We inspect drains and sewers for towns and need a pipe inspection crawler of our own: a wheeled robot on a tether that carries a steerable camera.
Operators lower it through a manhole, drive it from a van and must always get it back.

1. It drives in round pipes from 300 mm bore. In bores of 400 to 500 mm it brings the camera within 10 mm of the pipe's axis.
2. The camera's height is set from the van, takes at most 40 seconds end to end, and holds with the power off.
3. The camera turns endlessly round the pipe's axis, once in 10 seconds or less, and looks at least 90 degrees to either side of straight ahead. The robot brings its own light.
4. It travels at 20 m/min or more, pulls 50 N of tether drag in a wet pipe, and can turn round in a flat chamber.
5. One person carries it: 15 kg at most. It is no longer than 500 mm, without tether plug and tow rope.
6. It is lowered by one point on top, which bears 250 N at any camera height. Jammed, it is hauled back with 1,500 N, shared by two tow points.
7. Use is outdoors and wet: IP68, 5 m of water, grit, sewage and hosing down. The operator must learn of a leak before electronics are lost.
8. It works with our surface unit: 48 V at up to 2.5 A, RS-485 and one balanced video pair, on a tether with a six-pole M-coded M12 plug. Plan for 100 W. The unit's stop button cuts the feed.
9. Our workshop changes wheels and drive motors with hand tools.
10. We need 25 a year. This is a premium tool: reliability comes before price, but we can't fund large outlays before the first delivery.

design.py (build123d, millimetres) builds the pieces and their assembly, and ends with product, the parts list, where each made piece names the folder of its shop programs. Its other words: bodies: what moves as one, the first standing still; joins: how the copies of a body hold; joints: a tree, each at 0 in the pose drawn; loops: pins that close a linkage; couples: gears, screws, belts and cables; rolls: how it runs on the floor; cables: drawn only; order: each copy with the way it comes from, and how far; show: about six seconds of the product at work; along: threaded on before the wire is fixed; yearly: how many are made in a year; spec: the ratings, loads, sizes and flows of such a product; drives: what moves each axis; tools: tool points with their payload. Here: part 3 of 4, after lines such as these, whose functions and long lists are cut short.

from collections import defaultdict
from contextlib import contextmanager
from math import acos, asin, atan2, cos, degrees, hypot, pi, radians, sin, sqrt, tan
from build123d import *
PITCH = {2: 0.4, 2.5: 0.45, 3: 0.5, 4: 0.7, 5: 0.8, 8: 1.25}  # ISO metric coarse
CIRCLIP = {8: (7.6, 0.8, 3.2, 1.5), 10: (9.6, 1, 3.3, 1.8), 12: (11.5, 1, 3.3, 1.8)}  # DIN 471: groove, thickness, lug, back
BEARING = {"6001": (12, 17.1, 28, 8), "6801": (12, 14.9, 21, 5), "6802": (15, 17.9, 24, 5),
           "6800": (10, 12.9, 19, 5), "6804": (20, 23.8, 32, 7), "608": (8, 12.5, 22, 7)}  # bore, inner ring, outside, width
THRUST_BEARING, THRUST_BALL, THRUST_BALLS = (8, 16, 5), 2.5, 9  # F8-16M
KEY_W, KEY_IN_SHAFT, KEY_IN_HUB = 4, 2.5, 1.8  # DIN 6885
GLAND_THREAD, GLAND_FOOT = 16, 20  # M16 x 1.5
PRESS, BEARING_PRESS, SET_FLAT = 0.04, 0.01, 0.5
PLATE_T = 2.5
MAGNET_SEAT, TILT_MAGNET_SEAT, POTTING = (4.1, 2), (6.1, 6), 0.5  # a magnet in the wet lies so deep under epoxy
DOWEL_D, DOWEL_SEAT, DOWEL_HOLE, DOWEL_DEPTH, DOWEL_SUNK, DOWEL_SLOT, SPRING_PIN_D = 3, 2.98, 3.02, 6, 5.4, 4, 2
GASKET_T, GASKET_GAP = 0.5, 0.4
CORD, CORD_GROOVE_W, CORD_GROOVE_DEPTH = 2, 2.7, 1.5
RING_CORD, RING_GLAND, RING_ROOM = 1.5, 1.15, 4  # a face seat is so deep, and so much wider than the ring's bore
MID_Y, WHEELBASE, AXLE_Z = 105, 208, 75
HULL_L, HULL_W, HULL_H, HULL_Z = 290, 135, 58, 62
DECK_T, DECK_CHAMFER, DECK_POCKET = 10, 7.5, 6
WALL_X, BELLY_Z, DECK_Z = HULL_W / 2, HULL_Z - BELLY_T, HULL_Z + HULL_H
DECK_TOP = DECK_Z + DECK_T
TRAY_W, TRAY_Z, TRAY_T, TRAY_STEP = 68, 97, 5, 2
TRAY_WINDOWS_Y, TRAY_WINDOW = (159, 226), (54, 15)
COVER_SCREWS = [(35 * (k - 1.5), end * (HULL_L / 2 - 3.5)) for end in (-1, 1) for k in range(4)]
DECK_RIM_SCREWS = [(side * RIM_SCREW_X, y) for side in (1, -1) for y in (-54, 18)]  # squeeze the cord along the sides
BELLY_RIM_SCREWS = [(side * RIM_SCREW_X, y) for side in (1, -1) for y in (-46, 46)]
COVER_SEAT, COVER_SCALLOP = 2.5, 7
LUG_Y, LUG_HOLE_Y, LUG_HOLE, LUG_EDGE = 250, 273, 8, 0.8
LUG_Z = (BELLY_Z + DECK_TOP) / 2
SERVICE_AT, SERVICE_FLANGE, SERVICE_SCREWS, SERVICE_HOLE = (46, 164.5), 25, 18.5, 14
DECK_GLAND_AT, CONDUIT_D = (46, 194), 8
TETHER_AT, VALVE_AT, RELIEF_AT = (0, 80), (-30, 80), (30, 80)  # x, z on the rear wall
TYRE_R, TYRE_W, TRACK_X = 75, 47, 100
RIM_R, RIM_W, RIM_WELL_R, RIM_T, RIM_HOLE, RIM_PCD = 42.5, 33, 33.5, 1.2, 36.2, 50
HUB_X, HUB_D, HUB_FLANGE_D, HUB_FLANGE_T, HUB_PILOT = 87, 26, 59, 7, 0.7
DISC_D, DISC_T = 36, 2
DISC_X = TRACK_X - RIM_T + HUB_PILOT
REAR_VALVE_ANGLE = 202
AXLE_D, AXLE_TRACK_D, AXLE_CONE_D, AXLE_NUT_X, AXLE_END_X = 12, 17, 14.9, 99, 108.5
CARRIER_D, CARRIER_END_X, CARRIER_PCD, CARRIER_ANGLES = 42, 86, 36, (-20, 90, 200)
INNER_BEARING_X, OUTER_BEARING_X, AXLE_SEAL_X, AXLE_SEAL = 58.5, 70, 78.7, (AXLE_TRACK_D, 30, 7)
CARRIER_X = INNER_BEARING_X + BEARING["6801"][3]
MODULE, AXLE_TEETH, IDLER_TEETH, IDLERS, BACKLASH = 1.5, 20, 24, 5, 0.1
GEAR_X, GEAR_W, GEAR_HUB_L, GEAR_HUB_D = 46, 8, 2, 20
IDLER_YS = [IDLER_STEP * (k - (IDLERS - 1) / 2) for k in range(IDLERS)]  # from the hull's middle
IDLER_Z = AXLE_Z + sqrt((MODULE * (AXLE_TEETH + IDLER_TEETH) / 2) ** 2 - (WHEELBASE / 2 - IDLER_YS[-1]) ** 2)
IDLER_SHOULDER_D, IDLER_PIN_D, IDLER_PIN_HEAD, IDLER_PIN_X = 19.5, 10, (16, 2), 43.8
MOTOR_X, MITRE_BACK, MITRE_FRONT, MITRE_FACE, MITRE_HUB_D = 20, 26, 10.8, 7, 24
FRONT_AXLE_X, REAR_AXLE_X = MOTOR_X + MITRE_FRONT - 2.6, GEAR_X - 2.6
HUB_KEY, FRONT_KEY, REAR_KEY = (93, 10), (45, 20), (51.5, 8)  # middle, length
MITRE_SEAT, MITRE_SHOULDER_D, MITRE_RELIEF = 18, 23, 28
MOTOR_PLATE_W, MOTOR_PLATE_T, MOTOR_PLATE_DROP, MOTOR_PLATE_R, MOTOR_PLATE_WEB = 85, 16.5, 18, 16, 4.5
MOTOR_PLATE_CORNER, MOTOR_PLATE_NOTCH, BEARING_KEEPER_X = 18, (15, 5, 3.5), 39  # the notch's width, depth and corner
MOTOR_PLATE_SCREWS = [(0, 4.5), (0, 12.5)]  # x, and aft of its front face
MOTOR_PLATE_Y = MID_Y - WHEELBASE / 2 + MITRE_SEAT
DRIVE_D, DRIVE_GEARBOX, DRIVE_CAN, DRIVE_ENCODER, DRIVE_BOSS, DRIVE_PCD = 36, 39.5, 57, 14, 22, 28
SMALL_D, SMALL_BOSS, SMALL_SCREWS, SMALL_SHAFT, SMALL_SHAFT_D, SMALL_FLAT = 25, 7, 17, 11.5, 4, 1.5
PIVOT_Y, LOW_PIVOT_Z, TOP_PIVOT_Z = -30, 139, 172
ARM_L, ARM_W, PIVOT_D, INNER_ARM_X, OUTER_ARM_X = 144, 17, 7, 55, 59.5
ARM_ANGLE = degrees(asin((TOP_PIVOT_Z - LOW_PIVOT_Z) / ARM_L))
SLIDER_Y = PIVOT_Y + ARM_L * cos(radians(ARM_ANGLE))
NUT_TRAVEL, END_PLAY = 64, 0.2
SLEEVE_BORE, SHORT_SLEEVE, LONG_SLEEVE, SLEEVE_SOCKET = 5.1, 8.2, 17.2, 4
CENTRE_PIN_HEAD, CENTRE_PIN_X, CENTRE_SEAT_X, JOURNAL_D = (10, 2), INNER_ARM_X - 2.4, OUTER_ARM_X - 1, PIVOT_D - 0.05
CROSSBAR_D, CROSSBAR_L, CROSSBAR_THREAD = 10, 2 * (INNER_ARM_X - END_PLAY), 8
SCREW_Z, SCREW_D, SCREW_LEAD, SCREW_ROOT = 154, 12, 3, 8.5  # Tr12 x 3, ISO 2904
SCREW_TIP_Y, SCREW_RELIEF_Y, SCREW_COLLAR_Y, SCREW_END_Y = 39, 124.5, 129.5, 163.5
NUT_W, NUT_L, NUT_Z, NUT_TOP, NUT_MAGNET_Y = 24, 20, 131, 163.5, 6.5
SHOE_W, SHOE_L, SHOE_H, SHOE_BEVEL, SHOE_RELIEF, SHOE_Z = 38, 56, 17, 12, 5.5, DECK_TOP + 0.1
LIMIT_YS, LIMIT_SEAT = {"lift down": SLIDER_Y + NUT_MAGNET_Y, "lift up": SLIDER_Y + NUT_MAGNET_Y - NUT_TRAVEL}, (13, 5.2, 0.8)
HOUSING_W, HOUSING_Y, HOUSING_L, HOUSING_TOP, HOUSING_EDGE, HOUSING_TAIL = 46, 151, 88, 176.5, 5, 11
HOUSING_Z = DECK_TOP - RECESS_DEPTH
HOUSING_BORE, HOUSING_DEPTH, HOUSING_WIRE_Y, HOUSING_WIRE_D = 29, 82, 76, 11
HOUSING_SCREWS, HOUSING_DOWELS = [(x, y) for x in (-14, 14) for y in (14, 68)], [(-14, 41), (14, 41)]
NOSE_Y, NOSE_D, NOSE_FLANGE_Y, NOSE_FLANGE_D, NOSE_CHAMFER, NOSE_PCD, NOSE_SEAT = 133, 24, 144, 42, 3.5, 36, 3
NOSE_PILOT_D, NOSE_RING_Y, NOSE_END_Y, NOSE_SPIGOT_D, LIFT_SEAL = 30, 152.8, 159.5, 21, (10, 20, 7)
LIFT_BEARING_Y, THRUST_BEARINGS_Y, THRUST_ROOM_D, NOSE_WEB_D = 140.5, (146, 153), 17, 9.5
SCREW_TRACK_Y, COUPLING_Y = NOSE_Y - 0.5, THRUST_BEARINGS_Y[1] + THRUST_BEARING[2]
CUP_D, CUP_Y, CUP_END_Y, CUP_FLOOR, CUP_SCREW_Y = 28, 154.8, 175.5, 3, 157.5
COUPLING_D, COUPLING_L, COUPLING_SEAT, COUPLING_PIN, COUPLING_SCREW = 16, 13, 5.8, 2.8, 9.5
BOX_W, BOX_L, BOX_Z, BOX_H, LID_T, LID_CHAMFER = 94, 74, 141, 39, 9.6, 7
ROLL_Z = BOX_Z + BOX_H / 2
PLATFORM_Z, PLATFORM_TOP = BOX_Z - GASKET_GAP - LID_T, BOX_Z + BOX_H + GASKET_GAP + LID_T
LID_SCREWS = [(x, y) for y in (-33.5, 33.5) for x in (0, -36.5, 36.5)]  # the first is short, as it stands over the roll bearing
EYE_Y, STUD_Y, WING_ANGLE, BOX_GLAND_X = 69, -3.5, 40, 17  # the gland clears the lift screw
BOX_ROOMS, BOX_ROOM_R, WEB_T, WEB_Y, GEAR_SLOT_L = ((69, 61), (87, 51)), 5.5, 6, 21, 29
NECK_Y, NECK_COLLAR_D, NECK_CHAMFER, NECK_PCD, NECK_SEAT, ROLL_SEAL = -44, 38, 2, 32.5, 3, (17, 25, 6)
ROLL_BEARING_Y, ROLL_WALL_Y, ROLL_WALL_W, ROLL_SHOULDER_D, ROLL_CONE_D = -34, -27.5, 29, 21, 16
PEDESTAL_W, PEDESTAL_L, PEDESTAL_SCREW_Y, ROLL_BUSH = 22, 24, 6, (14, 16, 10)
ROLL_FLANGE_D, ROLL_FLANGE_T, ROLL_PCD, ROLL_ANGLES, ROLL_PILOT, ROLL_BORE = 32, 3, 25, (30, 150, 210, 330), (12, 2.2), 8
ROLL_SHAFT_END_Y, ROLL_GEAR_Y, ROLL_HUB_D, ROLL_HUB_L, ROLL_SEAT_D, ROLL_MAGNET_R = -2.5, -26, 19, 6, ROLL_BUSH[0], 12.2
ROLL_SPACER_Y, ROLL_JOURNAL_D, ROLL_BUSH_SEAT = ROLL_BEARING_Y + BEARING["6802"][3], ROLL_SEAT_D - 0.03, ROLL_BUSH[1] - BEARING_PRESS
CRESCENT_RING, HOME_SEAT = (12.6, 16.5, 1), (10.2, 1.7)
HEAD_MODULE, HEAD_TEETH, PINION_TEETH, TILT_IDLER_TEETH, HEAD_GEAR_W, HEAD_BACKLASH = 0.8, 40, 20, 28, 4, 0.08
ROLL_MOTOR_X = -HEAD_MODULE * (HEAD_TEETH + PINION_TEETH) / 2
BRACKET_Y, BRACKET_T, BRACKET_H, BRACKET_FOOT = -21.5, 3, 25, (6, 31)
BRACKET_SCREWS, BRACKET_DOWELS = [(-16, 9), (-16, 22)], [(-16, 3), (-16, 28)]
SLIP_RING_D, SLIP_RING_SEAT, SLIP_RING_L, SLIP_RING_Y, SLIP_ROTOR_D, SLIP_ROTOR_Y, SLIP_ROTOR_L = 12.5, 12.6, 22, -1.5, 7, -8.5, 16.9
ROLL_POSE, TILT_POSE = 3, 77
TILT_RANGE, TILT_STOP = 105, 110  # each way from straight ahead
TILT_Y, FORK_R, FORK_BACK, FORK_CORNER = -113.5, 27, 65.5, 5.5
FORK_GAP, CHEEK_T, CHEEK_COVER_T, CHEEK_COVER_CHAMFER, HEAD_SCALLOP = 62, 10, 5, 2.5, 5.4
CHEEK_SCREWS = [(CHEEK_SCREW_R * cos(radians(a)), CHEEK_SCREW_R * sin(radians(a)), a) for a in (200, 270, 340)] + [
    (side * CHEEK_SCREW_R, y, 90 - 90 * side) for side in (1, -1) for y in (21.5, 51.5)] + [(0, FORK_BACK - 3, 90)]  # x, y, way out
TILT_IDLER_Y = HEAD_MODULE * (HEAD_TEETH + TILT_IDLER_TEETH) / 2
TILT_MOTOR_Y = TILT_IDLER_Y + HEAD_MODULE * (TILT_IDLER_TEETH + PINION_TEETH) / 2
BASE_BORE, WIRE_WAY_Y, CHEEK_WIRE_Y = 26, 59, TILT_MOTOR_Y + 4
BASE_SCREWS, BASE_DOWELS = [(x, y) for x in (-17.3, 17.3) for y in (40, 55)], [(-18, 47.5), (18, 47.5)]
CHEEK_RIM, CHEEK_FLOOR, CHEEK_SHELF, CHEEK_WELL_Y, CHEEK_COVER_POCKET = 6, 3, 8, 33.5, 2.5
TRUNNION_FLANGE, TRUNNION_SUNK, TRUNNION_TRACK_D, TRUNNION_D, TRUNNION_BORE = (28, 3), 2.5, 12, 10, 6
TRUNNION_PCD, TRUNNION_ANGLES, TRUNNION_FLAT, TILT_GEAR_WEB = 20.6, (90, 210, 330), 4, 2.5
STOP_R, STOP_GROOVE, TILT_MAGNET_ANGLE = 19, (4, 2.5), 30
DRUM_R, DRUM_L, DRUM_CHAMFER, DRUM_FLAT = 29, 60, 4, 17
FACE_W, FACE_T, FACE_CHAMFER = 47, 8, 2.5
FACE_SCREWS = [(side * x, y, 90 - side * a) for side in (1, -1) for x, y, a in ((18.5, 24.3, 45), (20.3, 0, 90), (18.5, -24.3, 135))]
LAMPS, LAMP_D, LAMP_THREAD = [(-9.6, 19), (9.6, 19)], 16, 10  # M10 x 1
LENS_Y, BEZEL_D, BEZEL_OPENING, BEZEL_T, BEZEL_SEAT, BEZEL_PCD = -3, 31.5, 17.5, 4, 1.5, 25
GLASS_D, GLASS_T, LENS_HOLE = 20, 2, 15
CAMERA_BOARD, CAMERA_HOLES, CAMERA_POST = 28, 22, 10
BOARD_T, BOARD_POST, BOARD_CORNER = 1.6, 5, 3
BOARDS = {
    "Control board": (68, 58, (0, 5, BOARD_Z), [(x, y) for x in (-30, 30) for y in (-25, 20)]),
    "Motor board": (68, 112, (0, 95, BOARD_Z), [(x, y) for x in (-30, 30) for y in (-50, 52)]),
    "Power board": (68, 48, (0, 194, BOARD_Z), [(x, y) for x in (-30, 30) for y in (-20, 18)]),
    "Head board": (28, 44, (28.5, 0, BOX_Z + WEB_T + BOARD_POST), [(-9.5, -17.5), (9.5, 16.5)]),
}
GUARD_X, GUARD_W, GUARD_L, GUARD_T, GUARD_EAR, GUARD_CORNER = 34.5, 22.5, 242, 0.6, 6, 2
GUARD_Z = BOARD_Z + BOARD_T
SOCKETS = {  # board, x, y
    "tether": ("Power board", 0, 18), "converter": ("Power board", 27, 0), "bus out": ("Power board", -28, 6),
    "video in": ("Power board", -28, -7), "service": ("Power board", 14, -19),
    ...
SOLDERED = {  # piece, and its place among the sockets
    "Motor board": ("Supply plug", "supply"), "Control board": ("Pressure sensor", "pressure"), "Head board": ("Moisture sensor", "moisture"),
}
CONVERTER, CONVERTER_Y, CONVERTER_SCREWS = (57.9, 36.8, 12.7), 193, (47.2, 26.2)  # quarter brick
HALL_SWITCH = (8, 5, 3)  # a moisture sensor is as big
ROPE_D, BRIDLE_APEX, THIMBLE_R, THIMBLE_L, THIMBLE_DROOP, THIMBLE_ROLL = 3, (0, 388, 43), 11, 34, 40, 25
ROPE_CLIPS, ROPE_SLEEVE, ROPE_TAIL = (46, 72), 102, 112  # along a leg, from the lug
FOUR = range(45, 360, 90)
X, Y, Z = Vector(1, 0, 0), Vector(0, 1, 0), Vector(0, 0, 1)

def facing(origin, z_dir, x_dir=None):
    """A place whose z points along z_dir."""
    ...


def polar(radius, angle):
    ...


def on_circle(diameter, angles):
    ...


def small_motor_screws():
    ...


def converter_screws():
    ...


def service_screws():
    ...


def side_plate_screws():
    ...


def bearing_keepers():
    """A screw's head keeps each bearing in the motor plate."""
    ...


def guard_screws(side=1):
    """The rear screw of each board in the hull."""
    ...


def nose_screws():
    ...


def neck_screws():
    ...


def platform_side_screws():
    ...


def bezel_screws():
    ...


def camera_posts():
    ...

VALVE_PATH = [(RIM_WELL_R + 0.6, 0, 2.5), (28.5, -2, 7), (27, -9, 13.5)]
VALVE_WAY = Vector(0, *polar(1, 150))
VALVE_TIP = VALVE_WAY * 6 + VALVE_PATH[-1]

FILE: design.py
def make_thimble():
    """The eye's centre is the origin, its point lies toward -x."""
    def drop(r):
        a = degrees(acos(THIMBLE_R / THIMBLE_L))
        with BuildSketch() as outline:
            with BuildLine():
                ThreePointArc(polar(r, 180 - a), (r, 0), polar(r, 180 + a))
                Polyline(polar(r, 180 + a), (-THIMBLE_L * r / THIMBLE_R, 0), polar(r, 180 - a))
            make_face()
        return outline.sketch
    groove = THIMBLE_R - ROPE_D / 2 - 0.1
    with BuildPart() as thimble:
        extrude(drop(THIMBLE_R), amount=2.4, both=True)
        extrude(drop(THIMBLE_R + 1), amount=ROPE_D / 2 + 0.1, both=True, mode=Mode.SUBTRACT)
        extrude(drop(groove), amount=2.4, both=True)
        extrude(drop(groove - 1.2), amount=2.4, both=True, mode=Mode.SUBTRACT)
    return thimble.part


# ---- The pieces ----
pieces = {}


def made(material, finish, *names):
    pieces.update({name: {"folder": name.lower().replace(" ", "_"), "material": material, "finish": finish} for name in names})


def bought(name, sold_as, material=None, finish=None, grams=None, **more):
    known = {"bought": sold_as, "material": material, "finish": finish or material, "grams": grams, **more}
    pieces[name] = {key: value for key, value in known.items() if value}


def thread(male, d, z_from, z_to, points=((0, 0),), pitch=None):
    return [{"male": male, "d": d, "pitch": pitch or PITCH[d], "from": [x, y, z_from], "to": [x, y, z_to]} for x, y in points]


made("aluminium 6061-T6", "aluminium", "Hull", "Deck", "Belly cover", "Axle carrier", "Motor plate", "Lift housing", "Lift nose",
     "Motor cup", "Roll box", "Box floor", "Platform top", "Roll neck", "Roll bracket", "Roll spacer", "Fork base", "Drive cheek",
     "Wire cheek", "Cheek cover", "Camera drum", "Faceplate", "Bezel", "Wheel hub")
made("aluminium 5052-H32", "aluminium", "Gear guard")
made("stainless steel 304", "stainless steel", "Side plate", "Scissor arm", "Platform side")
made("stainless steel 303", "stainless steel", "Axle spacer", "Idler pin", "Retaining disc", "Coupling", "Pinion", "Drive trunnion",
     "Wire trunnion")
made("stainless steel 420", "stainless steel", "Front axle", "Rear axle", "Lead screw", "Roll shaft", "Crossbar", "Centre pin", "Short sleeve")
made("steel C45", "blackened steel", "Axle gear", "Idler gear")
made("brass C360", "brass", "Lift nut", "Roll gear", "Tilt gear")
made("phosphor bronze", "bronze", "Long sleeve", "Slider sleeve", "Tilt idler")
made("acetal (POM)", "white plastic", "Long spacer", "Thrust washer", "Slot roller", "Nut shoe")
made("rubber NBR", "black rubber", "Box gasket", "Base gasket", "Cover gasket", "Face gasket")
made("FR4", "green plastic", *BOARDS)
pieces["Platform top"]["threads"] = thread(False, 4, LID_T, LID_T - 6, [(0, STUD_Y)])

A2 = ("stainless steel 304", "stainless steel")
for kind, standard, sizes in (
        ("Cap screw", "ISO4762", "M2x5 M2x6 M2.5x6 M2.5x8 M2.5x10 M3x5 M3x6 M3x8 M3x10 M3x25 M3x30 M4x10 M4x40 M5x20 M5x25 M5x30"),
        ("Button screw", "ISO7380", "M4x10 M5x16"), ("Countersunk screw", "ISO10642", "M2.5x8 M3x6"),
        ("Set screw", "ISO4026", "M3x3 M3x4 M3x6"), ("Stud", "ROD", "M4x16"), ("Nut", "ISO4032", "M8"), ("Nut", "ISO4035", "M5"),
        ("Wing nut", "DIN315", "M4"), ("Washer", "ISO7089", "M5"), ("E-clip", "DIN6799", "5"), ("Dowel", "ISO2338", "3x8")):
    for size in sizes.split():
        bought(f"{kind} {size}", f"{standard} {size}", *A2)
for size in BEARING:
    for ring in ("Inner", "Outer"):
        bought(f"{ring} ring {size}", f"BEARING {size}")
for name, grams in (("Housing washer", 1.5), ("Shaft washer", 2.4)):
    bought(name, "thrust ball bearing F8-16M, 8 x 16 x 5, 3.5 kN static", "bearing steel 100Cr6", "ground steel", grams)
for size in (8, 10, 12, 16, 18, 24, 27):
    bought(f"O-ring {size}", f"ORING {size}x{RING_CORD}", "rubber NBR", "black rubber")
for size, grams in ((8, 0.24), (10, 0.4), (12, 0.5)):
    groove, thick = CIRCLIP[size][:2]
    bought(f"Circlip {size}", f"shaft circlip DIN 471 {size} x {thick}, groove {groove} x {thick + 0.1:.1f}", "spring steel",
           "blackened steel", grams, flexible=True)
for size, grams, steel in ((8, 0.9, "steel C45"), (10, 1.15, "stainless steel 316"), (20, 2.4, "steel C45")):
    bought(f"Parallel key {size}", f"parallel key DIN6885 A 4 x 4 x {size}, {steel}", steel, "steel", grams)
for name, size, grams in (("Axle seal", AXLE_SEAL, 8.2), ("Lift seal", LIFT_SEAL, 3), ("Roll seal", ROLL_SEAL, 3.4)):
    bought(name, "rotary shaft seal {} x {} x {}, type DC, two opposed lips with stainless springs, nbr".format(*size),
           "rubber NBR", "black rubber", grams)
bought("Spring washer M4", "spring lock washer M4, DIN 127 B, 4.1 x 7.6 x 0.9", *A2, 0.2)
bought("Spring washer M5", "spring lock washer M5, DIN 127 B, 5.1 x 9.2 x 1.2", *A2, 0.4)
bought("Roll bush", "wrapped composite bush 14 x 16 x 10", "mild steel strip with sintered bronze and PTFE lining", "tin-plated steel", 3.5)
bought("Crescent ring", "crescent retaining ring for a shaft of 14, groove 12.6 x 1.1", "spring steel", "blackened steel", 0.45, flexible=True)
bought("Rotor sleeve", "silicone tube 6.4 x 9.6, cut 6 long", "silicone rubber", "white rubber", 0.3)
bought("Spring pin", "slotted spring pin ISO 8752 2 x 16, heavy duty, 2.82 kN", "spring steel", "blackened steel", 0.24)
bought("Magnet", "MAGNET 4x2")
bought("Tilt magnet", "MAGNET 6x6")
bought("Cord seal", "O-ring 240 x 2, NBR 70", "rubber NBR", "black rubber", 3)
bought("Housing seal", "O-ring 72 x 2, NBR 70", "rubber NBR", "black rubber", 0.9)
bought("Grommet", "rubber grommet for an 8 mm hole, 8 x 5, 1.5 mm panel", "rubber", "black rubber", 0.5, flexible=True)
bought("Standoff M3", "brass board spacer M3 x 5, male-female, thread 4.2 deep", "brass", grams=1.2,
       threads=thread(True, 3, 0, -6) + thread(False, 3, BOARD_POST, 0.8))
bought("Standoff M2", "male-female hexagon standoff M2 x 10 + 3, 4 across flats, brass", "brass", grams=1.1,
       threads=thread(True, 2, 0, -3) + thread(False, 2, CAMERA_POST, CAMERA_POST - 4))
WHEEL = "pneumatic wheel 6 x 2 with split steel rim, inner tube and bent valve"
bought("Tyre", WHEEL, "rubber", "black rubber", 245)
bought("Outer rim half", WHEEL, "steel DC01", "#f2600c paint", 66)
bought("Inner rim half", WHEEL, "steel DC01", "#f2600c paint", 66)
bought("Valve stem", WHEEL, "brass", grams=3,
       threads=[{"male": True, "d": 5, "pitch": PITCH[5], "from": list(VALVE_PATH[-1]), "to": list(VALVE_TIP)}])
bought("Valve cap", WHEEL, "PP", "black plastic", 0.5, threads=thread(False, 5, 0, 6))
for name, hub, grams in (("Axle mitre gear", "bore 12 with keyway 4", 48), ("Motor mitre gear", "finished to order: hub 20 k5, bore 8 with flat", 46)):
    bought(name, f"mitre gear module 1.5, 20 teeth, face 7, carburised to 58 HRC, {hub}", "case-hardening steel 16MnCr5", "steel", grams)
for name, sold_as, grams, shaft_grams, holes in (
        ("Drive motor", "36 mm planetary gear motor, 24 V, 100:1, 60 rpm, 3 N m, with Hall encoder and plug", 409, 11, thread(False, 3, 0, -7, on_circle(DRIVE_PCD, FOUR))),
        ("Lift motor", "spur gear motor 25 mm, 24 V, 130:1, 46 rpm, 0.45 N m, encoder", 100, 2, thread(False, 3, 0, -4, small_motor_screws())),
        ("Head motor", "spur gear motor 25 mm, 24 V, 227:1, 20 rpm, 0.25 N m, encoder", 78, 2, thread(False, 3, 0, -4, small_motor_screws()))):
    bought(name, sold_as, "steel", "zinc steel", grams, threads=holes)
    bought(f"{name} shaft", sold_as, "steel", grams=shaft_grams)
bought("Slip ring stator", "capsule slip ring 12.5 mm, 12 ways, 2 A", "ABS", "black plastic", 6)
bought("Slip ring rotor", "capsule slip ring 12.5 mm, 12 ways, 2 A", "ABS", "black plastic", 2)
bought("Hall switch", "Hall switch 5 V, 5 mT, open collector, potted, with three-wire lead", "ABS", "black plastic", 0.3)
bought("Moisture sensor", "air humidity sensor 5 V, analogue output, 3 pins", "ABS", "black plastic", 0.3)
bought("Pressure sensor", "pressure and temperature sensor, 0 to 5 bar absolute, digital output, for soldering", "ABS", "black plastic", 0.3)
bought("Supply plug", "side-entry header JST B2PS-VH with plug VHR-2N, 2 poles, 10 A", "PA6", "white plastic", 1.3)
bought("Converter", "DC-DC converter 48 V to 24 V, 150 W, quarter brick, potted", "aluminium", "black paint", 70,
       threads=thread(False, 3, 0, -7, converter_screws()))
bought("Gland", "slim cable gland M16 x 1.5, 17 across flats, for 8 mm, IP68", "brass", "nickel", 26, threads=thread(True, GLAND_THREAD, 0, -6, pitch=1.5))
bought("Tether socket", "panel connector M12, M-coded, 6 pins, 8 A, IP68, thread M16 x 1.5", *A2, 30,
       threads=thread(True, GLAND_THREAD, 0, -12, pitch=1.5))
bought("Fill valve", "nitrogen fill valve M8 with sealing cap", "brass", "nickel", 13, threads=thread(True, 8, 0, -9))
bought("Relief valve", "pressure relief valve M8, opens at 0.7 bar, tight from outside", "brass", "nickel", 12, threads=thread(True, 8, 0, -9))
bought("Bonded seal ring", "bonded seal M8, 8.7 x 14 x 1, nitrile, 400 bar", "steel", "zinc steel", 0.51)
bought("Bonded seal lip", "bonded seal M8, 8.7 x 14 x 1, nitrile, 400 bar", "rubber NBR", "black rubber", 0.04)
bought("Gland gasket", "flat gasket for an M16 gland, 16 x 20 x 0.5", "rubber NBR", "black rubber", 0.06)
bought("Service socket", "flange connector, 4 poles, IP68, with strapped cap", "PA6", "black plastic", 10)
bought("Socket gasket", "flange gasket, sold with the connector", "rubber NBR", "black rubber", 0.3)
bought("Eye bolt", "eye bolt DIN580 M8, 140 kg, steel C15E, zinc-plated", "steel", "zinc steel", 47, threads=thread(True, 8, 0, -13))
bought("Lamp", "LED lamp 16 mm, 12 V 1 W, sealed, M10 x 1", "aluminium", "black paint", 4, threads=thread(True, LAMP_THREAD, 0, -11, pitch=1))
bought("Lamp lens", "LED lamp 16 mm, 12 V 1 W, sealed, M10 x 1", "PC", "#e4e6a0 plastic", 0.2)
bought("Camera module", "board camera 28 x 28, 1080p, balanced video, 12 V 1 W, M12 lens", "FR4", "black plastic", 9)
bought("Window", "toughened glass disc 20 x 2", "glass", "clear", 1.6)
bought("Rope clip", "wire rope clip DIN 741, 3 mm", *A2, 10)
bought("Rope sleeve", "heat-shrink sleeve 9 x 30, glue-lined", "rubber", "black rubber", 0.6)
bought("Thimble", "wire rope thimble DIN 6899, 3 mm", *A2, 6)


# ---- Putting it together: each copy gets its place, its body and its step ----
# Every screw and nut without a spring washer, but the wing nut, goes in with medium thread lock.
# Pivot screws take 2 N m, wheel nuts 10 N m.
# Gear teeth, thrust bearings and the room between each seal's lips are greased; the lead screw gets waterproof grease after each wash.
# The bush, the shaft seals and the spring pin are sold oversize, and drawn as they are once pressed in
# Glue on a round seat is retaining compound; on magnets, Hall switches and the head's moisture sensor it is epoxy.
# Leads are plugged before each cover goes on, and those through conduit, neck and trunnion get their plug shells after pulling;
#   the order has no steps for them
# Service: a wheel comes off by its nut; the tyre is let down before the rim's four screws are undone. With the wheels and the belly
#   cover off, both drive motors come out from below on their plate. With the platform's top off, the head pulls out with its slip ring
#   after one plug, the crescent ring and two set screws. For the boards, the platform swings up once its two front pivot screws are
#   out, which frees the deck's front screws; deck, side plates, lift and head then come off in one.
places, bodies = defaultdict(list), defaultdict(list)
joins, joints, couples, loops, drives, order = [], [], [], [], [], []
benches = [order]


def xyz(vector):
    return [round(v, 4) + 0 for v in vector]


def along(place, x=0, y=0, z=0):
    """A move, given in a place's own axes."""
    return (place * Pos(x, y, z)).position - place.position


def outboard(side, x, y, z, spin=0):
    return facing((side * x, y, z), X * side) * Rot(0, 0, spin)


def aft(x, y, z, spin=0):
    return facing((x, y, z), Y) * Rot(0, 0, spin)


def lay(piece, body, *spots):
    names = [f"{piece}-{len(places[piece]) + k + 1}" for k in range(len(spots))]
    places[piece] += spots
    bodies[body] += names
    return names


def step(names, *moves, **more):
    """The moves lead from the place outward."""
    if len(moves) == 1:
        more.update({"from": xyz(moves[0].normalized()), "travel": round(moves[0].length, 1)})
    elif moves:
        more.update(path=[xyz(move) for move in moves])
    benches[-1].append({"put": names, **more})


def fit(piece, body, spot, *moves, join=None, **more):
    """One copy in one step; a move that is a number runs along the place's z."""
    name, = lay(piece, body, spot)
    step([name], *[m if isinstance(m, Vector) else along(spot, z=m) for m in moves], **more)
    if join:
        joins.append([name, *join])
    return name


def fasten(piece, body, spots, travel=40):
    """Copies that go in side by side."""
    names = lay(piece, body, *spots)
    step(names, along(spots[0], z=travel))
    return names


def pattern(place, points, z=0):
    return [place * Pos(p[0], p[1], z) for p in points]


def set_screw(d, length, body, place, z, tip):
    """Radial, on the place's +x side, with its tip at that radius."""
    fit(f"Set screw M{d}x{length}", body, place * facing((tip + length, 0, z), X), 25)


@contextmanager
def aside(name, *moves):
    """What is built on the bench first, and then goes in as one."""
    benches.append([])
    yield
    order.append({"group": name, "steps": benches.pop()})
    step(["@" + name], *moves)


def bearing(size, spot, travel, housing, outer_body, inner_body):
    """One ring is tight: the outer one, where a housing is named. The other is a push fit, so that the joint comes apart by hand."""
    outer, inner = lay(f"Outer ring {size}", outer_body, spot) + lay(f"Inner ring {size}", inner_body, spot)
    step([outer, inner], along(spot, z=travel))
    if housing:
        joins.append([outer, housing, "press"])
    return inner


def thrust_bearing(seat):
    step(lay("Housing washer", "chassis", seat) + lay("Shaft washer", "lead screw", seat), along(seat, z=25))


def dowels(into, body, face, points):
    joins.extend([pin, into, "press"] for pin in fasten("Dowel 3x8", body, pattern(face, points, -DOWEL_SUNK)))


def motor(name, spot, spin, fixed, turning):
    unit = lay(name, fixed, spot) + lay(f"{name} shaft", turning, spot * Rot(0, 0, spin))
    step(unit, along(spot, z=-30))
    return unit


def gasket(name, body, face):
    fit(name, body, face * Pos(0, 0, (GASKET_GAP - GASKET_T) / 2), 20)


def gland(body, face):
    gasket("Gland gasket", body, face)
    fit("Gland", body, face * Pos(0, 0, GASKET_GAP), 20)


def hinge(name, on, moves, at, axis, **more):
    joints.append({"name": name, "type": "hinge", "on": on, "moves": moves, "at": xyz(at), "axis": xyz(axis), **more})


def geared(follows, drive, ratio, *between):
    couples.append({"follows": follows, "drive": drive, "ratio": ratio, "between": list(between)})


def in_mesh(spin, teeth, next_teeth, way):
    """How far the next gear, which lies at the angle way, is turned so that a gap meets a tooth."""
    return (way + 180 + (180 + (way - spin) * teeth) / next_teeth) % (360 / next_teeth)


OVER = Rot(180, 0, 0)
SIDES = {"left": 1, "right": -1}
AXLE_YS = {"front": MID_Y - WHEELBASE / 2, "rear": MID_Y + WHEELBASE / 2}
ROLL = Pos(0, 0, ROLL_Z) * Rot(0, ROLL_POSE, 0)
FORK = ROLL * Pos(0, TILT_Y, 0)
DRUM = FORK * Rot(0, 0, TILT_POSE)
FACE = DRUM * facing((0, -DRUM_FLAT - GASKET_GAP, 0), -Y)
CAMERA = FACE * Pos(0, LENS_Y, -CAMERA_POST)
TILT_HOME = FORK * Rot(0, 0, TILT_MAGNET_ANGLE - 90) * Pos(0, STOP_R - 3.5, -FORK_GAP / 2 - CHEEK_SHELF) * OVER
HEAD_MOISTURE = FORK * Rot(0, 0, -TILT_MAGNET_ANGLE - 90) * Pos(0, STOP_R - 3.5, -FORK_GAP / 2 - CHEEK_SHELF) * OVER
ROLL_HOME = aft(0, -WEB_Y, BOX_Z + WEB_T - HOME_SEAT[1] + HALL_SWITCH[1] / 2)  # on edge: like the others, its broad face looks at the magnet
LIFT_LIMITS = {name: Pos(0, y, DECK_Z + DECK_POCKET + LIMIT_SEAT[2]) * OVER for name, y in LIMIT_YS.items()}
THIMBLE = Plane(BRIDLE_APEX, (0, *polar(1, -THIMBLE_DROOP)), X).location * Rot(THIMBLE_ROLL, 0, 0)
BRIDLE_LEGS = []
for eye in (Vector(side * (WALL_X + PLATE_T / 2), LUG_HOLE_Y + 1, LUG_Z) for side in (1, -1)):
    BRIDLE_LEGS.append(Plane(eye, Vector(BRIDLE_APEX) - eye, (Vector(BRIDLE_APEX) - eye).cross(Z) * eye.X).location)
axles, tyres = {}, {}

def build_gear_train(hand, side):
    """Both axles of one side and the idlers between them."""
    down, inward = Z * -60, X * -side
    train = [(f"front {hand} wheel", AXLE_YS["front"], AXLE_Z, AXLE_TEETH),
             *[(f"{hand} idler {k + 1}", MID_Y + y, IDLER_Z, IDLER_TEETH) for k, y in enumerate(IDLER_YS)],
             (f"rear {hand} wheel", AXLE_YS["rear"], AXLE_Z, AXLE_TEETH)]
    spins, gears = [0], []
    for (_, y, z, teeth), (_, next_y, next_z, next_teeth) in zip(train, train[1:]):
        spins.append(in_mesh(spins[-1], teeth, next_teeth, degrees(atan2(next_z - z, side * (next_y - y)))))
    spins[-1] += round((REAR_VALVE_ANGLE - spins[-1]) * AXLE_TEETH / 360) * 360 / AXLE_TEETH
    for (body, y, z, teeth), spin in zip(train, spins):
        at = lambda x: outboard(side, x, y, z, spin)
        hinge(body, "chassis", body, at(GEAR_X).position, X)
        if teeth == IDLER_TEETH:
            fit("O-ring 10", "chassis", at(WALL_X - IDLER_PIN_HEAD[1] - RING_GLAND / 2), 10)
            fit("Idler pin", "chassis", at(IDLER_PIN_X), 45, join=("Hull-1", "press"))
            with aside(body, inward * (GEAR_X + GEAR_W - IDLER_PIN_X + 0.5), down):
                gears.append(fit("Idler gear", body, at(GEAR_X)))
                bearing("608", at(GEAR_X), -12, gears[-1], body, "chassis")
            fit("Circlip 8", "chassis", at(GEAR_X - 0.9), -3, down)
            continue
        front, seat = y < MID_Y, outboard(side, CARRIER_X, y, z)
        start, (key_x, key_l) = (FRONT_AXLE_X, FRONT_KEY) if front else (REAR_AXLE_X, REAR_KEY)
        bearing("6801", at(INNER_BEARING_X), 30, "Hull-1", "chassis", body)
        with aside(f"cartridge of the {body}", inward * -60):
            carrier = fit("Axle carrier", "chassis", seat)
            bearing("6001", at(OUTER_BEARING_X), 20, carrier, "chassis", body)
            fit("Front axle" if front else "Rear axle", body, at(start), 60)
            fit("Axle seal", "chassis", at(AXLE_SEAL_X + AXLE_SEAL[2]) * OVER, -35, join=(carrier, "press"))
            fit("O-ring 18", "chassis", at(CARRIER_X + 2.2), -40)
        fasten("Cap screw M3x25", "chassis", pattern(seat, on_circle(CARRIER_PCD, CARRIER_ANGLES), CARRIER_END_X - CARRIER_X))
        fit("Axle spacer", body, at(GEAR_X + GEAR_W + GEAR_HUB_L), start - INNER_BEARING_X - 1, down)
        fit(f"Parallel key {key_l}", body, key_seat(at(key_x)), along(at(0), x=6), down)
        gears.append(fit("Axle gear", body, at(GEAR_X), start - INNER_BEARING_X, down))
        axles[body] = at(0)
    for k in range(1, len(train)):
        geared(train[k][0], train[k - 1][0], -train[k - 1][3] / train[k][3], gears[k], gears[k - 1])
    mitre = fit("Axle mitre gear", train[0][0], axles[train[0][0]] * Pos(0, 0, MOTOR_X), FRONT_AXLE_X - GEAR_X - 1, down)
    for (body, *_), start in ((train[0], FRONT_AXLE_X), (train[-1], REAR_AXLE_X)):
        fit("Circlip 12", body, axles[body] * Pos(0, 0, start + 1.45), -4, down)
    return mitre


def key_seat(place):
    return place * facing((AXLE_D / 2 - KEY_IN_SHAFT, 0, 0), X, Z)


def socket_foot(name):
    board, x, y = SOCKETS[name]
    return Vector(BOARDS[board][2]) + (x, y, BOARD_T)


def mount_board(name, body):
    _, _, middle, screws = BOARDS[name]
    fasten("Standoff M3", body, pattern(Pos(middle), screws, -BOARD_POST), 45)
    if name in SOLDERED:
        part, spot = SOLDERED[name]
        with aside(name.lower(), Z * 40):
            board = fit(name, body, Pos(middle))
            fit(part, body, Pos(socket_foot(spot)), 20, join=(board, "solder"))
    else:
        fit(name, body, Pos(middle), 40)
    bare = [(x, y) for x, y in screws if (abs(x), y + middle[1]) not in guard_screws()]
    fasten("Cap screw M3x5", body, pattern(Pos(middle), bare, BOARD_T))


def build_hull():
    fit("Hull", "chassis", Pos(0, MID_Y, HULL_Z))
    mitres = {hand: build_gear_train(hand, side) for hand, side in SIDES.items()}
    with aside("drive motors", Y * 8, Z * -60):
        plate = facing((0, MOTOR_PLATE_Y + MOTOR_PLATE_T, AXLE_Z), -Y)
        fit("Motor plate", "chassis", plate)
        for hand, side in SIDES.items():
            body, wheel, face, spin = f"{hand} motor", f"front {hand} wheel", plate * Pos(side * MOTOR_X, 0), 180 / AXLE_TEETH - 90
            unit = motor("Drive motor", face, spin, "chassis", body)
            fasten("Cap screw M3x10", "chassis", pattern(face, on_circle(DRIVE_PCD, FOUR), MOTOR_PLATE_WEB))
            apex = aft(side * MOTOR_X, AXLE_YS["front"], AXLE_Z, -spin)
            with aside(f"{hand} mitre gear", Y * -20):
                gear = fit("Motor mitre gear", body, apex)
                joins.append([bearing("6804", apex * Pos(0, 0, MITRE_SEAT), 12, None, "chassis", body), gear, "press"])
            geared(body, wheel, -side, gear, mitres[hand])
            hinge(body, "chassis", body, face.position, Y)
            drives.append({"joint": wheel, "by": unit, "rated": 2.8, "peak": 5.6, "speed": 320})
        fasten("Button screw M4x10", "chassis", pattern(plate, bearing_keepers(), MOTOR_PLATE_T), 30)
    tray, notch = Pos(0, 0, TRAY_Z + TRAY_T), Pos(0, MOTOR_PLATE_Y, AXLE_Z - MOTOR_PLATE_DROP + MOTOR_PLATE_NOTCH[1])
    fasten("Cap screw M4x40", "chassis", [p * OVER for p in pattern(notch, MOTOR_PLATE_SCREWS)], 50)
    fit("Converter", "chassis", Pos(0, CONVERTER_Y, TRAY_Z), -50)
    fasten("Cap screw M3x10", "chassis", pattern(tray * Pos(0, CONVERTER_Y), converter_screws()))
    socket, *valves = (aft(x, MID_Y + HULL_L / 2, z) for x, z in (TETHER_AT, VALVE_AT, RELIEF_AT))
    gasket("Gland gasket", "chassis", socket)
    fit("Tether socket", "chassis", socket * Pos(0, 0, GASKET_GAP), 30)
    for name, valve in zip(("Fill valve", "Relief valve"), valves):
        step(lay("Bonded seal ring", "chassis", valve) + lay("Bonded seal lip", "chassis", valve * Pos(0, 0, -0.15)), Y * 10)
        fit(name, "chassis", valve * Pos(0, 0, 1), 30)
    for name in ("Control board", "Motor board", "Power board"):
        mount_board(name, "chassis")
    for side in SIDES.values():
        fit("Gear guard", "chassis", Pos(0, 0, GUARD_Z + GUARD_T / 2) * Rot(0, 90 - 90 * side, 0) * Pos(0, 0, -GUARD_T / 2), Z * 40)
        fasten("Cap screw M3x6", "chassis", pattern(Pos(0, 0, GUARD_Z + GUARD_T), guard_screws(side)))
    belly = Pos(0, MID_Y, HULL_Z) * OVER
    fit("Cord seal", "chassis", belly * Pos(0, 0, -CORD_GROOVE_DEPTH / 2), 20)
    fit("Belly cover", "chassis", belly, 20)
    fasten("Cap screw M3x10", "chassis", pattern(belly, COVER_SCREWS + BELLY_RIM_SCREWS, COVER_SEAT))


def build_deck():
    """With the lift's drive on it."""
    deck, housing, at = Pos(0, MID_Y, DECK_Z), Pos(0, HOUSING_Y, HOUSING_Z), lambda y, spin=0: aft(0, y, SCREW_Z, spin)
    fit("Cord seal", "chassis", deck * Pos(0, 0, -CORD_GROOVE_DEPTH / 2), 20)
    with aside("deck", Z * 30):
        fit("Deck", "chassis", deck)
        for spot in LIFT_LIMITS.values():
            fit("Hall switch", "chassis", spot, 10, join=("Deck-1", "glue"))
        fit("Grommet", "chassis", Pos(0, HOUSING_Y + HOUSING_WIRE_Y, DECK_Z + DECK_POCKET), 10)
        gland("chassis", Pos(*DECK_GLAND_AT, DECK_TOP))
        gasket("Socket gasket", "chassis", Pos(*SERVICE_AT, DECK_TOP))
        fit("Service socket", "chassis", Pos(*SERVICE_AT, DECK_TOP + GASKET_GAP), 30)
        fasten("Cap screw M3x8", "chassis", pattern(Pos(0, 0, DECK_TOP + GASKET_GAP + 3), service_screws()))
        with aside("lift drive", Z * 40):
            fit("Lift nose", "chassis", at(NOSE_Y))
            thrust_bearing(at(THRUST_BEARINGS_Y[0] + THRUST_BEARING[2]) * OVER)
            bearing("6800", at(LIFT_BEARING_Y), -15, "Lift nose-1", "chassis", "lead screw")
            with aside("lead screw", Y * -35):  # the seal goes on over a fitting cone, and a split drift presses it home
                fit("Lead screw", "lead screw", at(SCREW_TIP_Y))
                fit("Lift seal", "chassis", at(NOSE_Y + 0.2), 35, join=("Lift nose-1", "press"))
            thrust_bearing(at(THRUST_BEARINGS_Y[1]))
            fit("Coupling", "lead screw", at(COUPLING_Y), 10)
            fit("Spring pin", "lead screw", Pos(0, COUPLING_Y + COUPLING_PIN, SCREW_Z + COUPLING_D / 2), 25, join=("Coupling-1", "press"))
            fit("O-ring 27", "chassis", at(NOSE_RING_Y), 25)
            with aside("lift motor", Y * 25):
                fit("Motor cup", "chassis", at(CUP_Y))
                unit = motor("Lift motor", at(CUP_END_Y, 90) * OVER, 90, "chassis", "lead screw")
                fasten("Countersunk screw M3x6", "chassis", pattern(at(CUP_END_Y, 90) * OVER, small_motor_screws(), CUP_FLOOR))
            for spin in (0, 180):
                set_screw(3, 3, "chassis", at(CUP_SCREW_Y, spin), 0, NOSE_SPIGOT_D / 2 - 0.015)
            set_screw(3, 6, "lead screw", at(COUPLING_Y), COUPLING_SCREW, SMALL_FLAT)
            with aside("lift housing", Y * HOUSING_L):
                dowels(fit("Lift housing", "chassis", housing), "chassis", housing * Rot(0, 180, 0), HOUSING_DOWELS)
                fit("Housing seal", "chassis", housing * Pos(0, HOUSING_L / 2, CORD_GROOVE_DEPTH / 2), -10)
            fasten("Cap screw M3x10", "chassis", pattern(at(HOUSING_Y - NOSE_SEAT) * OVER, nose_screws()))
            nut = Pos(0, SLIDER_Y, LOW_PIVOT_Z)
            fit("Lift nut", "nut", at(SLIDER_Y - NUT_L / 2), -28 * SCREW_LEAD, lead=SCREW_LEAD, at=xyz(at(SLIDER_Y).position))
            fit("Magnet", "nut", Pos(0, SLIDER_Y + NUT_MAGNET_Y, NUT_Z + POTTING), -10, join=("Lift nut-1", "glue"))
            fit("Nut shoe", "nut", Pos(0, SLIDER_Y, SHOE_Z), -25)
            bar = outboard(1, -CROSSBAR_L / 2, SLIDER_Y, LOW_PIVOT_Z, -90)
            fit("Crossbar", "nut", bar, 80)
            set_screw(3, 4, "nut", bar, CROSSBAR_L / 2, CROSSBAR_D / 2 - SET_FLAT)
        fasten("Cap screw M4x10", "chassis", [p * OVER for p in pattern(Pos(0, HOUSING_Y, DECK_Z + DECK_POCKET), HOUSING_SCREWS)])
    fasten("Cap screw M3x10", "chassis", pattern(deck, COVER_SCREWS + DECK_RIM_SCREWS, COVER_SEAT))
    for side in SIDES.values():
        fit("Side plate", "chassis", facing((side * (WALL_X + PLATE_T / 2) - PLATE_T / 2, 0, 0), X), side * 45)
        fasten("Button screw M4x10", "chassis", [outboard(side, WALL_X + PLATE_T, y, z) for y, z in side_plate_screws()], 50)
    joints.append({"name": "lift", "type": "slide", "on": "chassis", "moves": "nut", "at": xyz(nut.position), "axis": xyz(-Y), "range": [0, NUT_TRAVEL]})
    hinge("lead screw", "chassis", "lead screw", at(LIFT_BEARING_Y).position, Y)
    geared("lead screw", "lift", 360 / SCREW_LEAD, "Lead screw-1", "Lift nut-1")
    drives.append({"joint": "lift", "by": unit, "rated": 243, "peak": 486, "speed": 2.1})


def build_drum():
    under, floor = DRUM * Rot(0, 180, 0), DRUM_L / 2 - TRUNNION_SUNK
    fit("Camera drum", "camera", DRUM)
    fit("Dowel 3x8", "camera", under * Pos(0, STOP_R, DRUM_L / 2 - DOWEL_SUNK), 10, join=("Camera drum-1", "press"))
    fit("Tilt magnet", "camera", DRUM * Pos(*polar(STOP_R, TILT_MAGNET_ANGLE), POTTING - DRUM_L / 2), -10, join=("Camera drum-1", "glue"))
    fit("O-ring 8", "camera", under * Pos(0, 0, floor - RING_GLAND / 2), 10)
    for name, end in (("Wire trunnion", under), ("Drive trunnion", DRUM)):
        fit(name, "camera", end * Pos(0, 0, floor), 10)
        fasten("Countersunk screw M2.5x8", "camera", pattern(end, on_circle(TRUNNION_PCD, TRUNNION_ANGLES), floor + TRUNNION_FLANGE[1]))


def close_camera():
    lens = FACE * Pos(0, LENS_Y, FACE_T)
    gasket("Face gasket", "camera", FACE * Pos(0, 0, -GASKET_GAP))
    with aside("faceplate", along(FACE, z=45)):
        fit("Faceplate", "camera", FACE)
        fit("O-ring 16", "camera", lens * Pos(0, 0, -GLASS_T - RING_GLAND / 2), 10)
        fit("Window", "camera", lens * Pos(0, 0, -GLASS_T), 10)
        fit("Bezel", "camera", lens, 10)
        fasten("Cap screw M2x6", "camera", pattern(lens, bezel_screws(), BEZEL_SEAT))
        for spot in pattern(FACE, LAMPS, FACE_T):
            fit("O-ring 10", "camera", spot * Pos(0, 0, -RING_GLAND / 2), 10)
            step(lay("Lamp", "camera", spot) + lay("Lamp lens", "camera", spot), along(FACE, z=20))
        fasten("Standoff M2", "camera", pattern(CAMERA * OVER, camera_posts(), -CAMERA_POST))
        fit("Camera module", "camera", CAMERA, -20)
        fasten("Cap screw M2x5", "camera", pattern(CAMERA * OVER, camera_posts(), BOARD_T))
    fasten("Cap screw M2.5x10", "camera", pattern(FACE, FACE_SCREWS, FACE_T - FACE_CHAMFER))


def build_head():
    """It grows round the slip ring's leads: they are drawn through base, cheek and trunnion while faceplate and covers are off."""
    top, bottom = FORK * Pos(0, 0, FORK_GAP / 2), FORK * Rot(0, 180, 0) * Pos(0, 0, FORK_GAP / 2)
    idler_spin = in_mesh(TILT_POSE, HEAD_TEETH, TILT_IDLER_TEETH, 90)
    motor_spin = in_mesh(idler_spin, TILT_IDLER_TEETH, PINION_TEETH, 90)
    axis, shelf = along(FORK, z=1), top * Pos(0, 0, CHEEK_SHELF)
    back, on_axis = FORK * aft(0, FORK_BACK, 0), lambda y: FORK * aft(0, y - TILT_Y, 0)
    fit("Fork base", "fork", FORK)
    fit("O-ring 12", "fork", back * Pos(0, 0, -RING_GLAND / 2), 10)
    shaft = fit("Roll shaft", "fork", back * Pos(0, 0, -ROLL_PILOT[1]) * Rot(0, 0, -90), 10)
    fasten("Countersunk screw M2.5x8", "fork", pattern(back, on_circle(ROLL_PCD, ROLL_ANGLES), ROLL_FLANGE_T), 55)
    sleeve = fit("Rotor sleeve", "fork", on_axis(SLIP_ROTOR_Y), 10, join=(shaft, "press"))  # the rotor floats in it
    stator, rotor = lay("Slip ring stator", "platform", on_axis(SLIP_RING_Y)) + lay("Slip ring rotor", "fork", on_axis(SLIP_ROTOR_Y))
    step([stator, rotor], Y * 15)
    joins.append([rotor, sleeve, "press"])
    for kind, face in (("Wire", bottom), ("Drive", top)):
        dowels("Fork base-1", "fork", face, BASE_DOWELS)
        gasket("Base gasket", "fork", face * Pos(0, 0, -GASKET_GAP))
        with aside(f"{kind.lower()} cheek", along(face, z=65)):
            name = fit(f"{kind} cheek", "fork", face)
            bearing("6800", face * Pos(0, 0, CHEEK_FLOOR), 10, name, "fork", "camera")
            fit("O-ring 12", "fork", face * Pos(0, 0, 1), -5)
            if face is bottom:
                fit("Grommet", "fork", face * Pos(0, CHEEK_WIRE_Y), -10)
            else:
                unit = motor("Head motor", top * Pos(0, TILT_MOTOR_Y), motor_spin, "fork", "tilt motor")
                fasten("Countersunk screw M3x6", "fork", pattern(top * Pos(0, TILT_MOTOR_Y), small_motor_screws(), CHEEK_FLOOR))
                driver = fit("Pinion", "tilt motor", shelf * Pos(0, TILT_MOTOR_Y, HEAD_GEAR_W + END_PLAY) * Rot(0, 0, motor_spin) * OVER, -15,
                             join=(unit[1], "glue"))
        fasten("Cap screw M3x10", "fork", pattern(face, BASE_SCREWS, CHEEK_FLOOR))
        if face is bottom:
            with aside("drum", axis * 80):
                build_drum()
    wheel = fit("Tilt gear", "camera", shelf * Rot(0, 0, TILT_POSE), 10)
    fit("Circlip 10", "camera", shelf * Pos(0, 0, TILT_GEAR_WEB + 0.1) * Rot(0, 0, TILT_POSE + 90), 10)
    fit("Circlip 10", "camera", bottom * Pos(0, 0, CHEEK_SHELF + 0.1), 10, join=("Wire trunnion-1", "snap"))
    fit("Dowel 3x8", "fork", shelf * Pos(0, TILT_IDLER_Y, -3.6), 15, join=("Drive cheek-1", "press"))
    idler = fit("Tilt idler", "tilt idler", shelf * Pos(0, TILT_IDLER_Y, END_PLAY / 2) * Rot(0, 0, idler_spin), 10)
    fit("Hall switch", "fork", TILT_HOME, 10, join=("Wire cheek-1", "glue"))
    fit("Moisture sensor", "fork", HEAD_MOISTURE, 10, join=("Wire cheek-1", "glue"))
    close_camera()
    for face in (top, bottom):
        cover = face * Pos(0, 0, CHEEK_T + GASKET_GAP)
        gasket("Cover gasket", "fork", face * Pos(0, 0, CHEEK_T))
        fit("Cheek cover", "fork", cover, 10)
        fasten("Cap screw M2.5x8", "fork", pattern(cover, CHEEK_SCREWS, CHEEK_COVER_T - CHEEK_COVER_CHAMFER))
    hinge("tilt", "fork", "camera", FORK.position, axis, range=[-TILT_RANGE - TILT_POSE, TILT_RANGE - TILT_POSE])
    for body, y in (("tilt idler", TILT_IDLER_Y), ("tilt motor", TILT_MOTOR_Y)):
        hinge(body, "fork", body, (shelf * Pos(0, y)).position, axis)
    geared("tilt idler", "tilt", -HEAD_TEETH / TILT_IDLER_TEETH, idler, wheel)
    geared("tilt motor", "tilt idler", -TILT_IDLER_TEETH / PINION_TEETH, driver, idler)
    drives.append({"joint": "tilt", "by": unit, "rated": 0.45, "peak": 0.9, "speed": 40})


def build_platform():
    web, at = Pos(0, 0, BOX_Z + WEB_T), lambda y: aft(0, y, ROLL_Z, ROLL_POSE - 90)
    spin = in_mesh(ROLL_POSE - 90, HEAD_TEETH, PINION_TEETH, 180) - 90
    fit("Roll box", "platform", Pos(0, 0, BOX_Z))
    fit("Roll bush", "platform", at(-PEDESTAL_L / 2), -40, join=("Roll box-1", "press"))
    bearing("6802", at(ROLL_BEARING_Y), -15, "Roll box-1", "platform", "fork")
    with aside("neck", Y * -20):
        fit("Roll neck", "platform", aft(0, NECK_Y, ROLL_Z))
        fit("O-ring 24", "platform", at(RING_GLAND / 2 - BOX_L / 2), 20)
        fit("Roll seal", "platform", at(NECK_Y), -10, join=("Roll neck-1", "press"))
    fasten("Cap screw M2.5x8", "platform", pattern(facing((0, -BOX_L / 2 - NECK_SEAT, ROLL_Z), -Y), neck_screws()))
    fit("Roll spacer", "fork", at(ROLL_SPACER_Y), 3, Z * 40)
    fit("Hall switch", "platform", ROLL_HOME, Z * 40, join=("Roll box-1", "glue"))
    bracket, face = web * Pos(ROLL_MOTOR_X, BRACKET_Y), aft(ROLL_MOTOR_X, BRACKET_Y + BRACKET_T, ROLL_Z) * OVER
    with aside("roll motor", Z * 40):
        dowels(fit("Roll bracket", "platform", bracket), "platform", bracket * OVER, [(x, -y) for x, y in BRACKET_DOWELS])
        unit = motor("Head motor", face, -spin, "platform", "roll motor")
        fasten("Countersunk screw M3x6", "platform", pattern(face, small_motor_screws(), BRACKET_T))
        driver = fit("Pinion", "roll motor", aft(ROLL_MOTOR_X, ROLL_GEAR_Y + HEAD_GEAR_W, ROLL_Z, spin) * OVER, 15, join=(unit[1], "glue"))
    fasten("Cap screw M3x30", "platform", pattern(bracket, BRACKET_SCREWS, BRACKET_H))
    with aside("roll gear", X * 3, Z * 40):
        wheel = fit("Roll gear", "fork", at(ROLL_GEAR_Y))
        fit("Magnet", "fork", at(ROLL_GEAR_Y) * Pos(-ROLL_MAGNET_R, 0, HEAD_GEAR_W - 2), 10, join=(wheel, "glue"))
    with aside("head", Y * -70):
        build_head()
    fit("Crescent ring", "fork", aft(0, ROLL_GEAR_Y + HEAD_GEAR_W + ROLL_HUB_L + 0.1, ROLL_Z, 90), Z * 40, join=("Roll shaft-1", "snap"))
    set_screw(3, 3, "fork", at(ROLL_GEAR_Y), HEAD_GEAR_W + ROLL_HUB_L / 2, ROLL_SEAT_D / 2 - SET_FLAT)
    set_screw(3, 4, "platform", aft(0, PEDESTAL_SCREW_Y, ROLL_Z, -90), 0, SLIP_RING_D / 2)
    mount_board("Head board", "platform")
    gland("platform", aft(BOX_GLAND_X, BOX_L / 2, ROLL_Z, 30))
    for name, rim in (("Box floor", Pos(0, 0, BOX_Z) * Rot(0, 180, 0)), ("Platform top", Pos(0, 0, BOX_Z + BOX_H))):
        gasket("Box gasket", "platform", rim)
        fit(name, "platform", rim * Pos(0, 0, GASKET_GAP), 30)
        seats = pattern(rim, LID_SCREWS, GASKET_GAP + LID_T - LID_CHAMFER)
        fasten("Cap screw M2.5x6", "platform", seats[:1])
        fasten("Cap screw M2.5x8", "platform", seats[1:])
    for side in SIDES.values():
        fit("Platform side", "platform", facing((side * (BOX_W + PLATE_T) / 2 - PLATE_T / 2, 0, ROLL_Z), X), side * 20)
        fasten("Button screw M4x10", "platform", [outboard(side, BOX_W / 2 + PLATE_T, y, z) for y, z in platform_side_screws()])
    fit("Eye bolt", "platform", Pos(0, EYE_Y, PLATFORM_TOP) * Rot(0, 0, 90), 35)
    fit("Stud M4x16", "platform", Pos(0, STUD_Y, PLATFORM_TOP + 10.5), 25)
    fit("Wing nut M4", "platform", Pos(0, STUD_Y, PLATFORM_TOP) * Rot(0, 0, WING_ANGLE), 25)
    hinge("head roll", "platform", "fork", at(ROLL_BEARING_Y).position, Y)
    hinge("roll motor", "platform", "roll motor", face.position, Y)
    geared("roll motor", "head roll", -HEAD_TEETH / PINION_TEETH, driver, wheel)
    drives.append({"joint": "head roll", "by": unit, "rated": 0.48, "peak": 0.95, "speed": 54})


def pivot_screw(length, body, spot):
    """Clamps a sleeve, on which the arm turns."""
    fit("Washer M5", body, spot, 30)
    fit("Spring washer M5", body, spot * Pos(0, 0, 1), 30)
    fit(f"Cap screw M5x{length}", body, spot * Pos(0, 0, 2.2), 60)


def pivot_nut(body, spot, *moves):
    fit("Washer M5", body, spot * OVER, *moves)
    fit("Nut M5", body, spot * OVER * Pos(0, 0, 1), *moves)


def build_scissor(hand, side):
    """The outer arm stands on the side plate, the inner one on the nut's crossbar."""
    outer, inner, play = f"{hand} outer arm", f"{hand} inner arm", END_PLAY / 2
    cross = lambda x, spin=0: outboard(side, x, (PIVOT_Y + SLIDER_Y) / 2, (LOW_PIVOT_Z + TOP_PIVOT_Z) / 2, spin)
    foot, slider = lambda x: outboard(side, x, PIVOT_Y, LOW_PIVOT_Z), lambda x: outboard(side, x, SLIDER_Y, LOW_PIVOT_Z)
    with aside(f"{hand} scissor", Z * 60):
        arm = fit("Scissor arm", outer, cross(OUTER_ARM_X, side * ARM_ANGLE))
        fit("Centre pin", outer, cross(CENTRE_PIN_X), 15, join=(arm, "press"))
        fit("Thrust washer", outer, cross(INNER_ARM_X + PLATE_T + play), -10)
        fit("Scissor arm", inner, cross(INNER_ARM_X, -side * ARM_ANGLE), -10)
        fit("E-clip 5", outer, cross(INNER_ARM_X - 0.875, -90), Z * 20)
        fit("Short sleeve", "chassis", foot(WALL_X - SHORT_SLEEVE), 10)
        fit("Short sleeve", "platform", outboard(side, BOX_W / 2 + PLATE_T + SHORT_SLEEVE, PIVOT_Y, TOP_PIVOT_Z) * OVER, 10)
    fit("Washer M5", "chassis", foot(WALL_X + PLATE_T), 30)
    fit("Button screw M5x16", "chassis", foot(WALL_X + PLATE_T + 1), 60)
    pivot_nut("chassis", foot(WALL_X - SHORT_SLEEVE), 10, Z * 60)
    fit("Long spacer", "nut", slider(INNER_ARM_X + PLATE_T + play), Y * 22, Z * 60)
    fit("Slider sleeve", "nut", slider(CROSSBAR_L / 2 - SLEEVE_SOCKET), 40)
    fit("Slot roller", "nut", slider(WALL_X + play), 40)
    pivot_screw(30, "nut", slider(CROSSBAR_L / 2 + LONG_SLEEVE))
    hinge(outer, "chassis", outer, foot(OUTER_ARM_X).position, X)
    hinge(inner, outer, inner, cross(INNER_ARM_X).position, X)
    loops.append({"between": [inner, "nut"], "at": xyz(slider(INNER_ARM_X).position), "axis": xyz(X)})


def hang_platform(hand, side):
    outer, inner, play, skin = f"{hand} outer arm", f"{hand} inner arm", END_PLAY / 2, BOX_W / 2 + PLATE_T
    front, rear = lambda x: outboard(side, x, PIVOT_Y, TOP_PIVOT_Z), lambda x: outboard(side, x, SLIDER_Y, TOP_PIVOT_Z)
    end = OUTER_ARM_X + PLATE_T + END_PLAY
    pivot_screw(20, "platform", front(skin + SHORT_SLEEVE))
    fit("Long spacer", outer, rear(skin + play), Y * 32, Z * 40)
    fit("Long sleeve", outer, rear(end - LONG_SLEEVE), 40)
    fit("Thrust washer", outer, rear(end - LONG_SLEEVE + play), -3, Y * 30, Z * 40)
    pivot_screw(25, outer, rear(end))
    pivot_nut(outer, rear(end - LONG_SLEEVE), 7, Y * 30, Z * 40)
    if side > 0:
        hinge("platform", inner, "platform", front(INNER_ARM_X).position, X)
    else:
        loops.append({"between": [inner, "platform"], "at": xyz(front(INNER_ARM_X).position), "axis": xyz(X)})
    loops.append({"between": ["platform", outer], "type": "slot", "at": xyz(rear(skin).position), "axis": xyz(X), "along": xyz(Y)})


def mount_wheel(body, axis):
    at = lambda x: axis * Pos(0, 0, x)
    fit(f"Parallel key {HUB_KEY[1]}", body, key_seat(at(HUB_KEY[0])), 4, along(axis, z=30))
    fit("Wheel hub", body, at(HUB_X), 30)
    fit("Retaining disc", body, at(DISC_X), 20)
    fit("Nut M8", body, at(DISC_X + DISC_T), 20)
    middle = at(TRACK_X)
    tyres[body], stem = lay("Tyre", body, middle) + lay("Valve stem", body, middle)
    joins.append([stem, tyres[body], "glue"])
    step([tyres[body], stem] + lay("Outer rim half", body, middle) + lay("Inner rim half", body, middle * OVER)
         + lay("Valve cap", body, middle * Plane(VALVE_PATH[-1], z_dir=VALVE_WAY).location), along(axis, z=40))
    fasten("Spring washer M4", body, pattern(middle, on_circle(RIM_PCD, FOUR), RIM_T))
    fasten("Cap screw M4x10", body, pattern(middle, on_circle(RIM_PCD, FOUR), RIM_T + 0.9))


def rig_bridle():
    for leg in BRIDLE_LEGS:
        for x in ROPE_CLIPS:
            fit("Rope clip", "chassis", leg * Pos(x, 0), Z * 30)
        fit("Rope sleeve", "chassis", leg * Pos(ROPE_SLEEVE, 0), along(leg, x=30))
    fit("Thimble", "chassis", THIMBLE * Pos(THIMBLE_L + 9, 0) * Rot(90, 0, 0), Z * 30)
    fit("Rope clip", "chassis", THIMBLE * Pos(7, 0), Z * 30)


build_hull()
build_deck()
for hand_and_side in SIDES.items():
    build_scissor(*hand_and_side)
with aside("platform", Y * -16.5, Z * 70):  # its side screws pass either side of the sleeves' collars
    build_platform()
for hand_and_side in SIDES.items():
    hang_platform(*hand_and_side)
for wheel_and_axis in axles.items():
    mount_wheel(*wheel_and_axis)
rig_bridle()


# ---- Wiring ----
def on(body, *corners, place=Pos()):
    return [(body, (place * Pos(corner)).position) for corner in corners]


def cable(d, colour, *runs, bend=3.2):
    """Runs straight from corner to corner, with bends of so many diameters' radius."""
    corners = sum(runs, [])
    ways = [(b - a).normalized() for (_, a), (_, b) in zip(corners, corners[1:])]
    through = [(*corners[0], ways[0])]
    for (body, corner), before, after in zip(corners[1:], ways, ways[1:]):
        half, radius = radians(before.get_angle(after)) / 2, bend * d
        through.append((body, corner - before * radius * tan(half), before))
        if half > 0.4:
            through.append((body, corner + (after - before).normalized() * radius * (1 / cos(half) - 1), (before + after).normalized()))
        through.append((body, corner + after * radius * tan(half), after))
    through.append((*corners[-1], ways[-1]))
    through = [b for a, b in zip([None] + through, through) if a is None or (b[1] - a[1]).dot(b[2]) > 0.2]
    return {"d": d, "finish": colour, "through": [[body, xyz(point), xyz(way)] for body, point, way in through]}


def plug(name, z):
    """Out of a board's socket and up to z."""
    foot = socket_foot(name)
    return on("platform" if SOCKETS[name][0] == "Head board" else "chassis", foot, (foot.X, foot.Y, z))


def hall_lead(body, place, side=1, length=6):
    return on(body, *[(side * (HALL_SWITCH[0] / 2 + x), 0, HALL_SWITCH[2] / 2) for x in (length, 0)], place=place)


def through_neck(x, *corners):
    """From the slip ring through the roll shaft, and down behind the tilt motor."""
    return on("fork", (x, SLIP_ROTOR_Y - TILT_Y, 0), (x, WIRE_WAY_Y + 1.4, 0), *corners, place=FORK)


def rope_eye(place, point, back):
    """Round an eye of the thimble's radius, whose two strands meet at x = point."""
    strand, r = ROPE_D / 2 + 0.1, THIMBLE_R
    slope = tan(asin(r / THIMBLE_L))
    meet = point + (strand / slope if back > point else -strand / slope)
    return on("chassis", (meet, 0, strand), (back, 0, abs(back - point) * slope), (back, 0, -abs(back - point) * slope), (meet, 0, -strand), place=place)

def bridle_half(leg):
    """From the rope's tail through a lug, and on to the thimble's crown."""
    side, strand, crown = 1 if leg.position.X > 0 else -1, ROPE_D / 2 + 0.1, 9 + THIMBLE_L + THIMBLE_R
    return (on("chassis", *[(x, 0, -strand) for x in (ROPE_TAIL, *ROPE_CLIPS[::-1])], place=leg) + rope_eye(leg, THIMBLE_L + THIMBLE_R, 0)[::-1]
            + on("chassis", *[(x, 0, strand) for x in (*ROPE_CLIPS, ROPE_TAIL + 6)], place=leg)
            + on("chassis", (0, 0, side * strand), place=THIMBLE) + rope_eye(THIMBLE, 9, crown)[::side][:2] + on("chassis", (crown, 0, 0), place=THIMBLE))


FRONT_WINDOW_Y, REAR_WINDOW_Y = TRAY_WINDOWS_Y
MOTOR_END_Y = MOTOR_PLATE_Y + MOTOR_PLATE_T + DRIVE_GEARBOX + DRIVE_CAN + DRIVE_ENCODER + 4.5
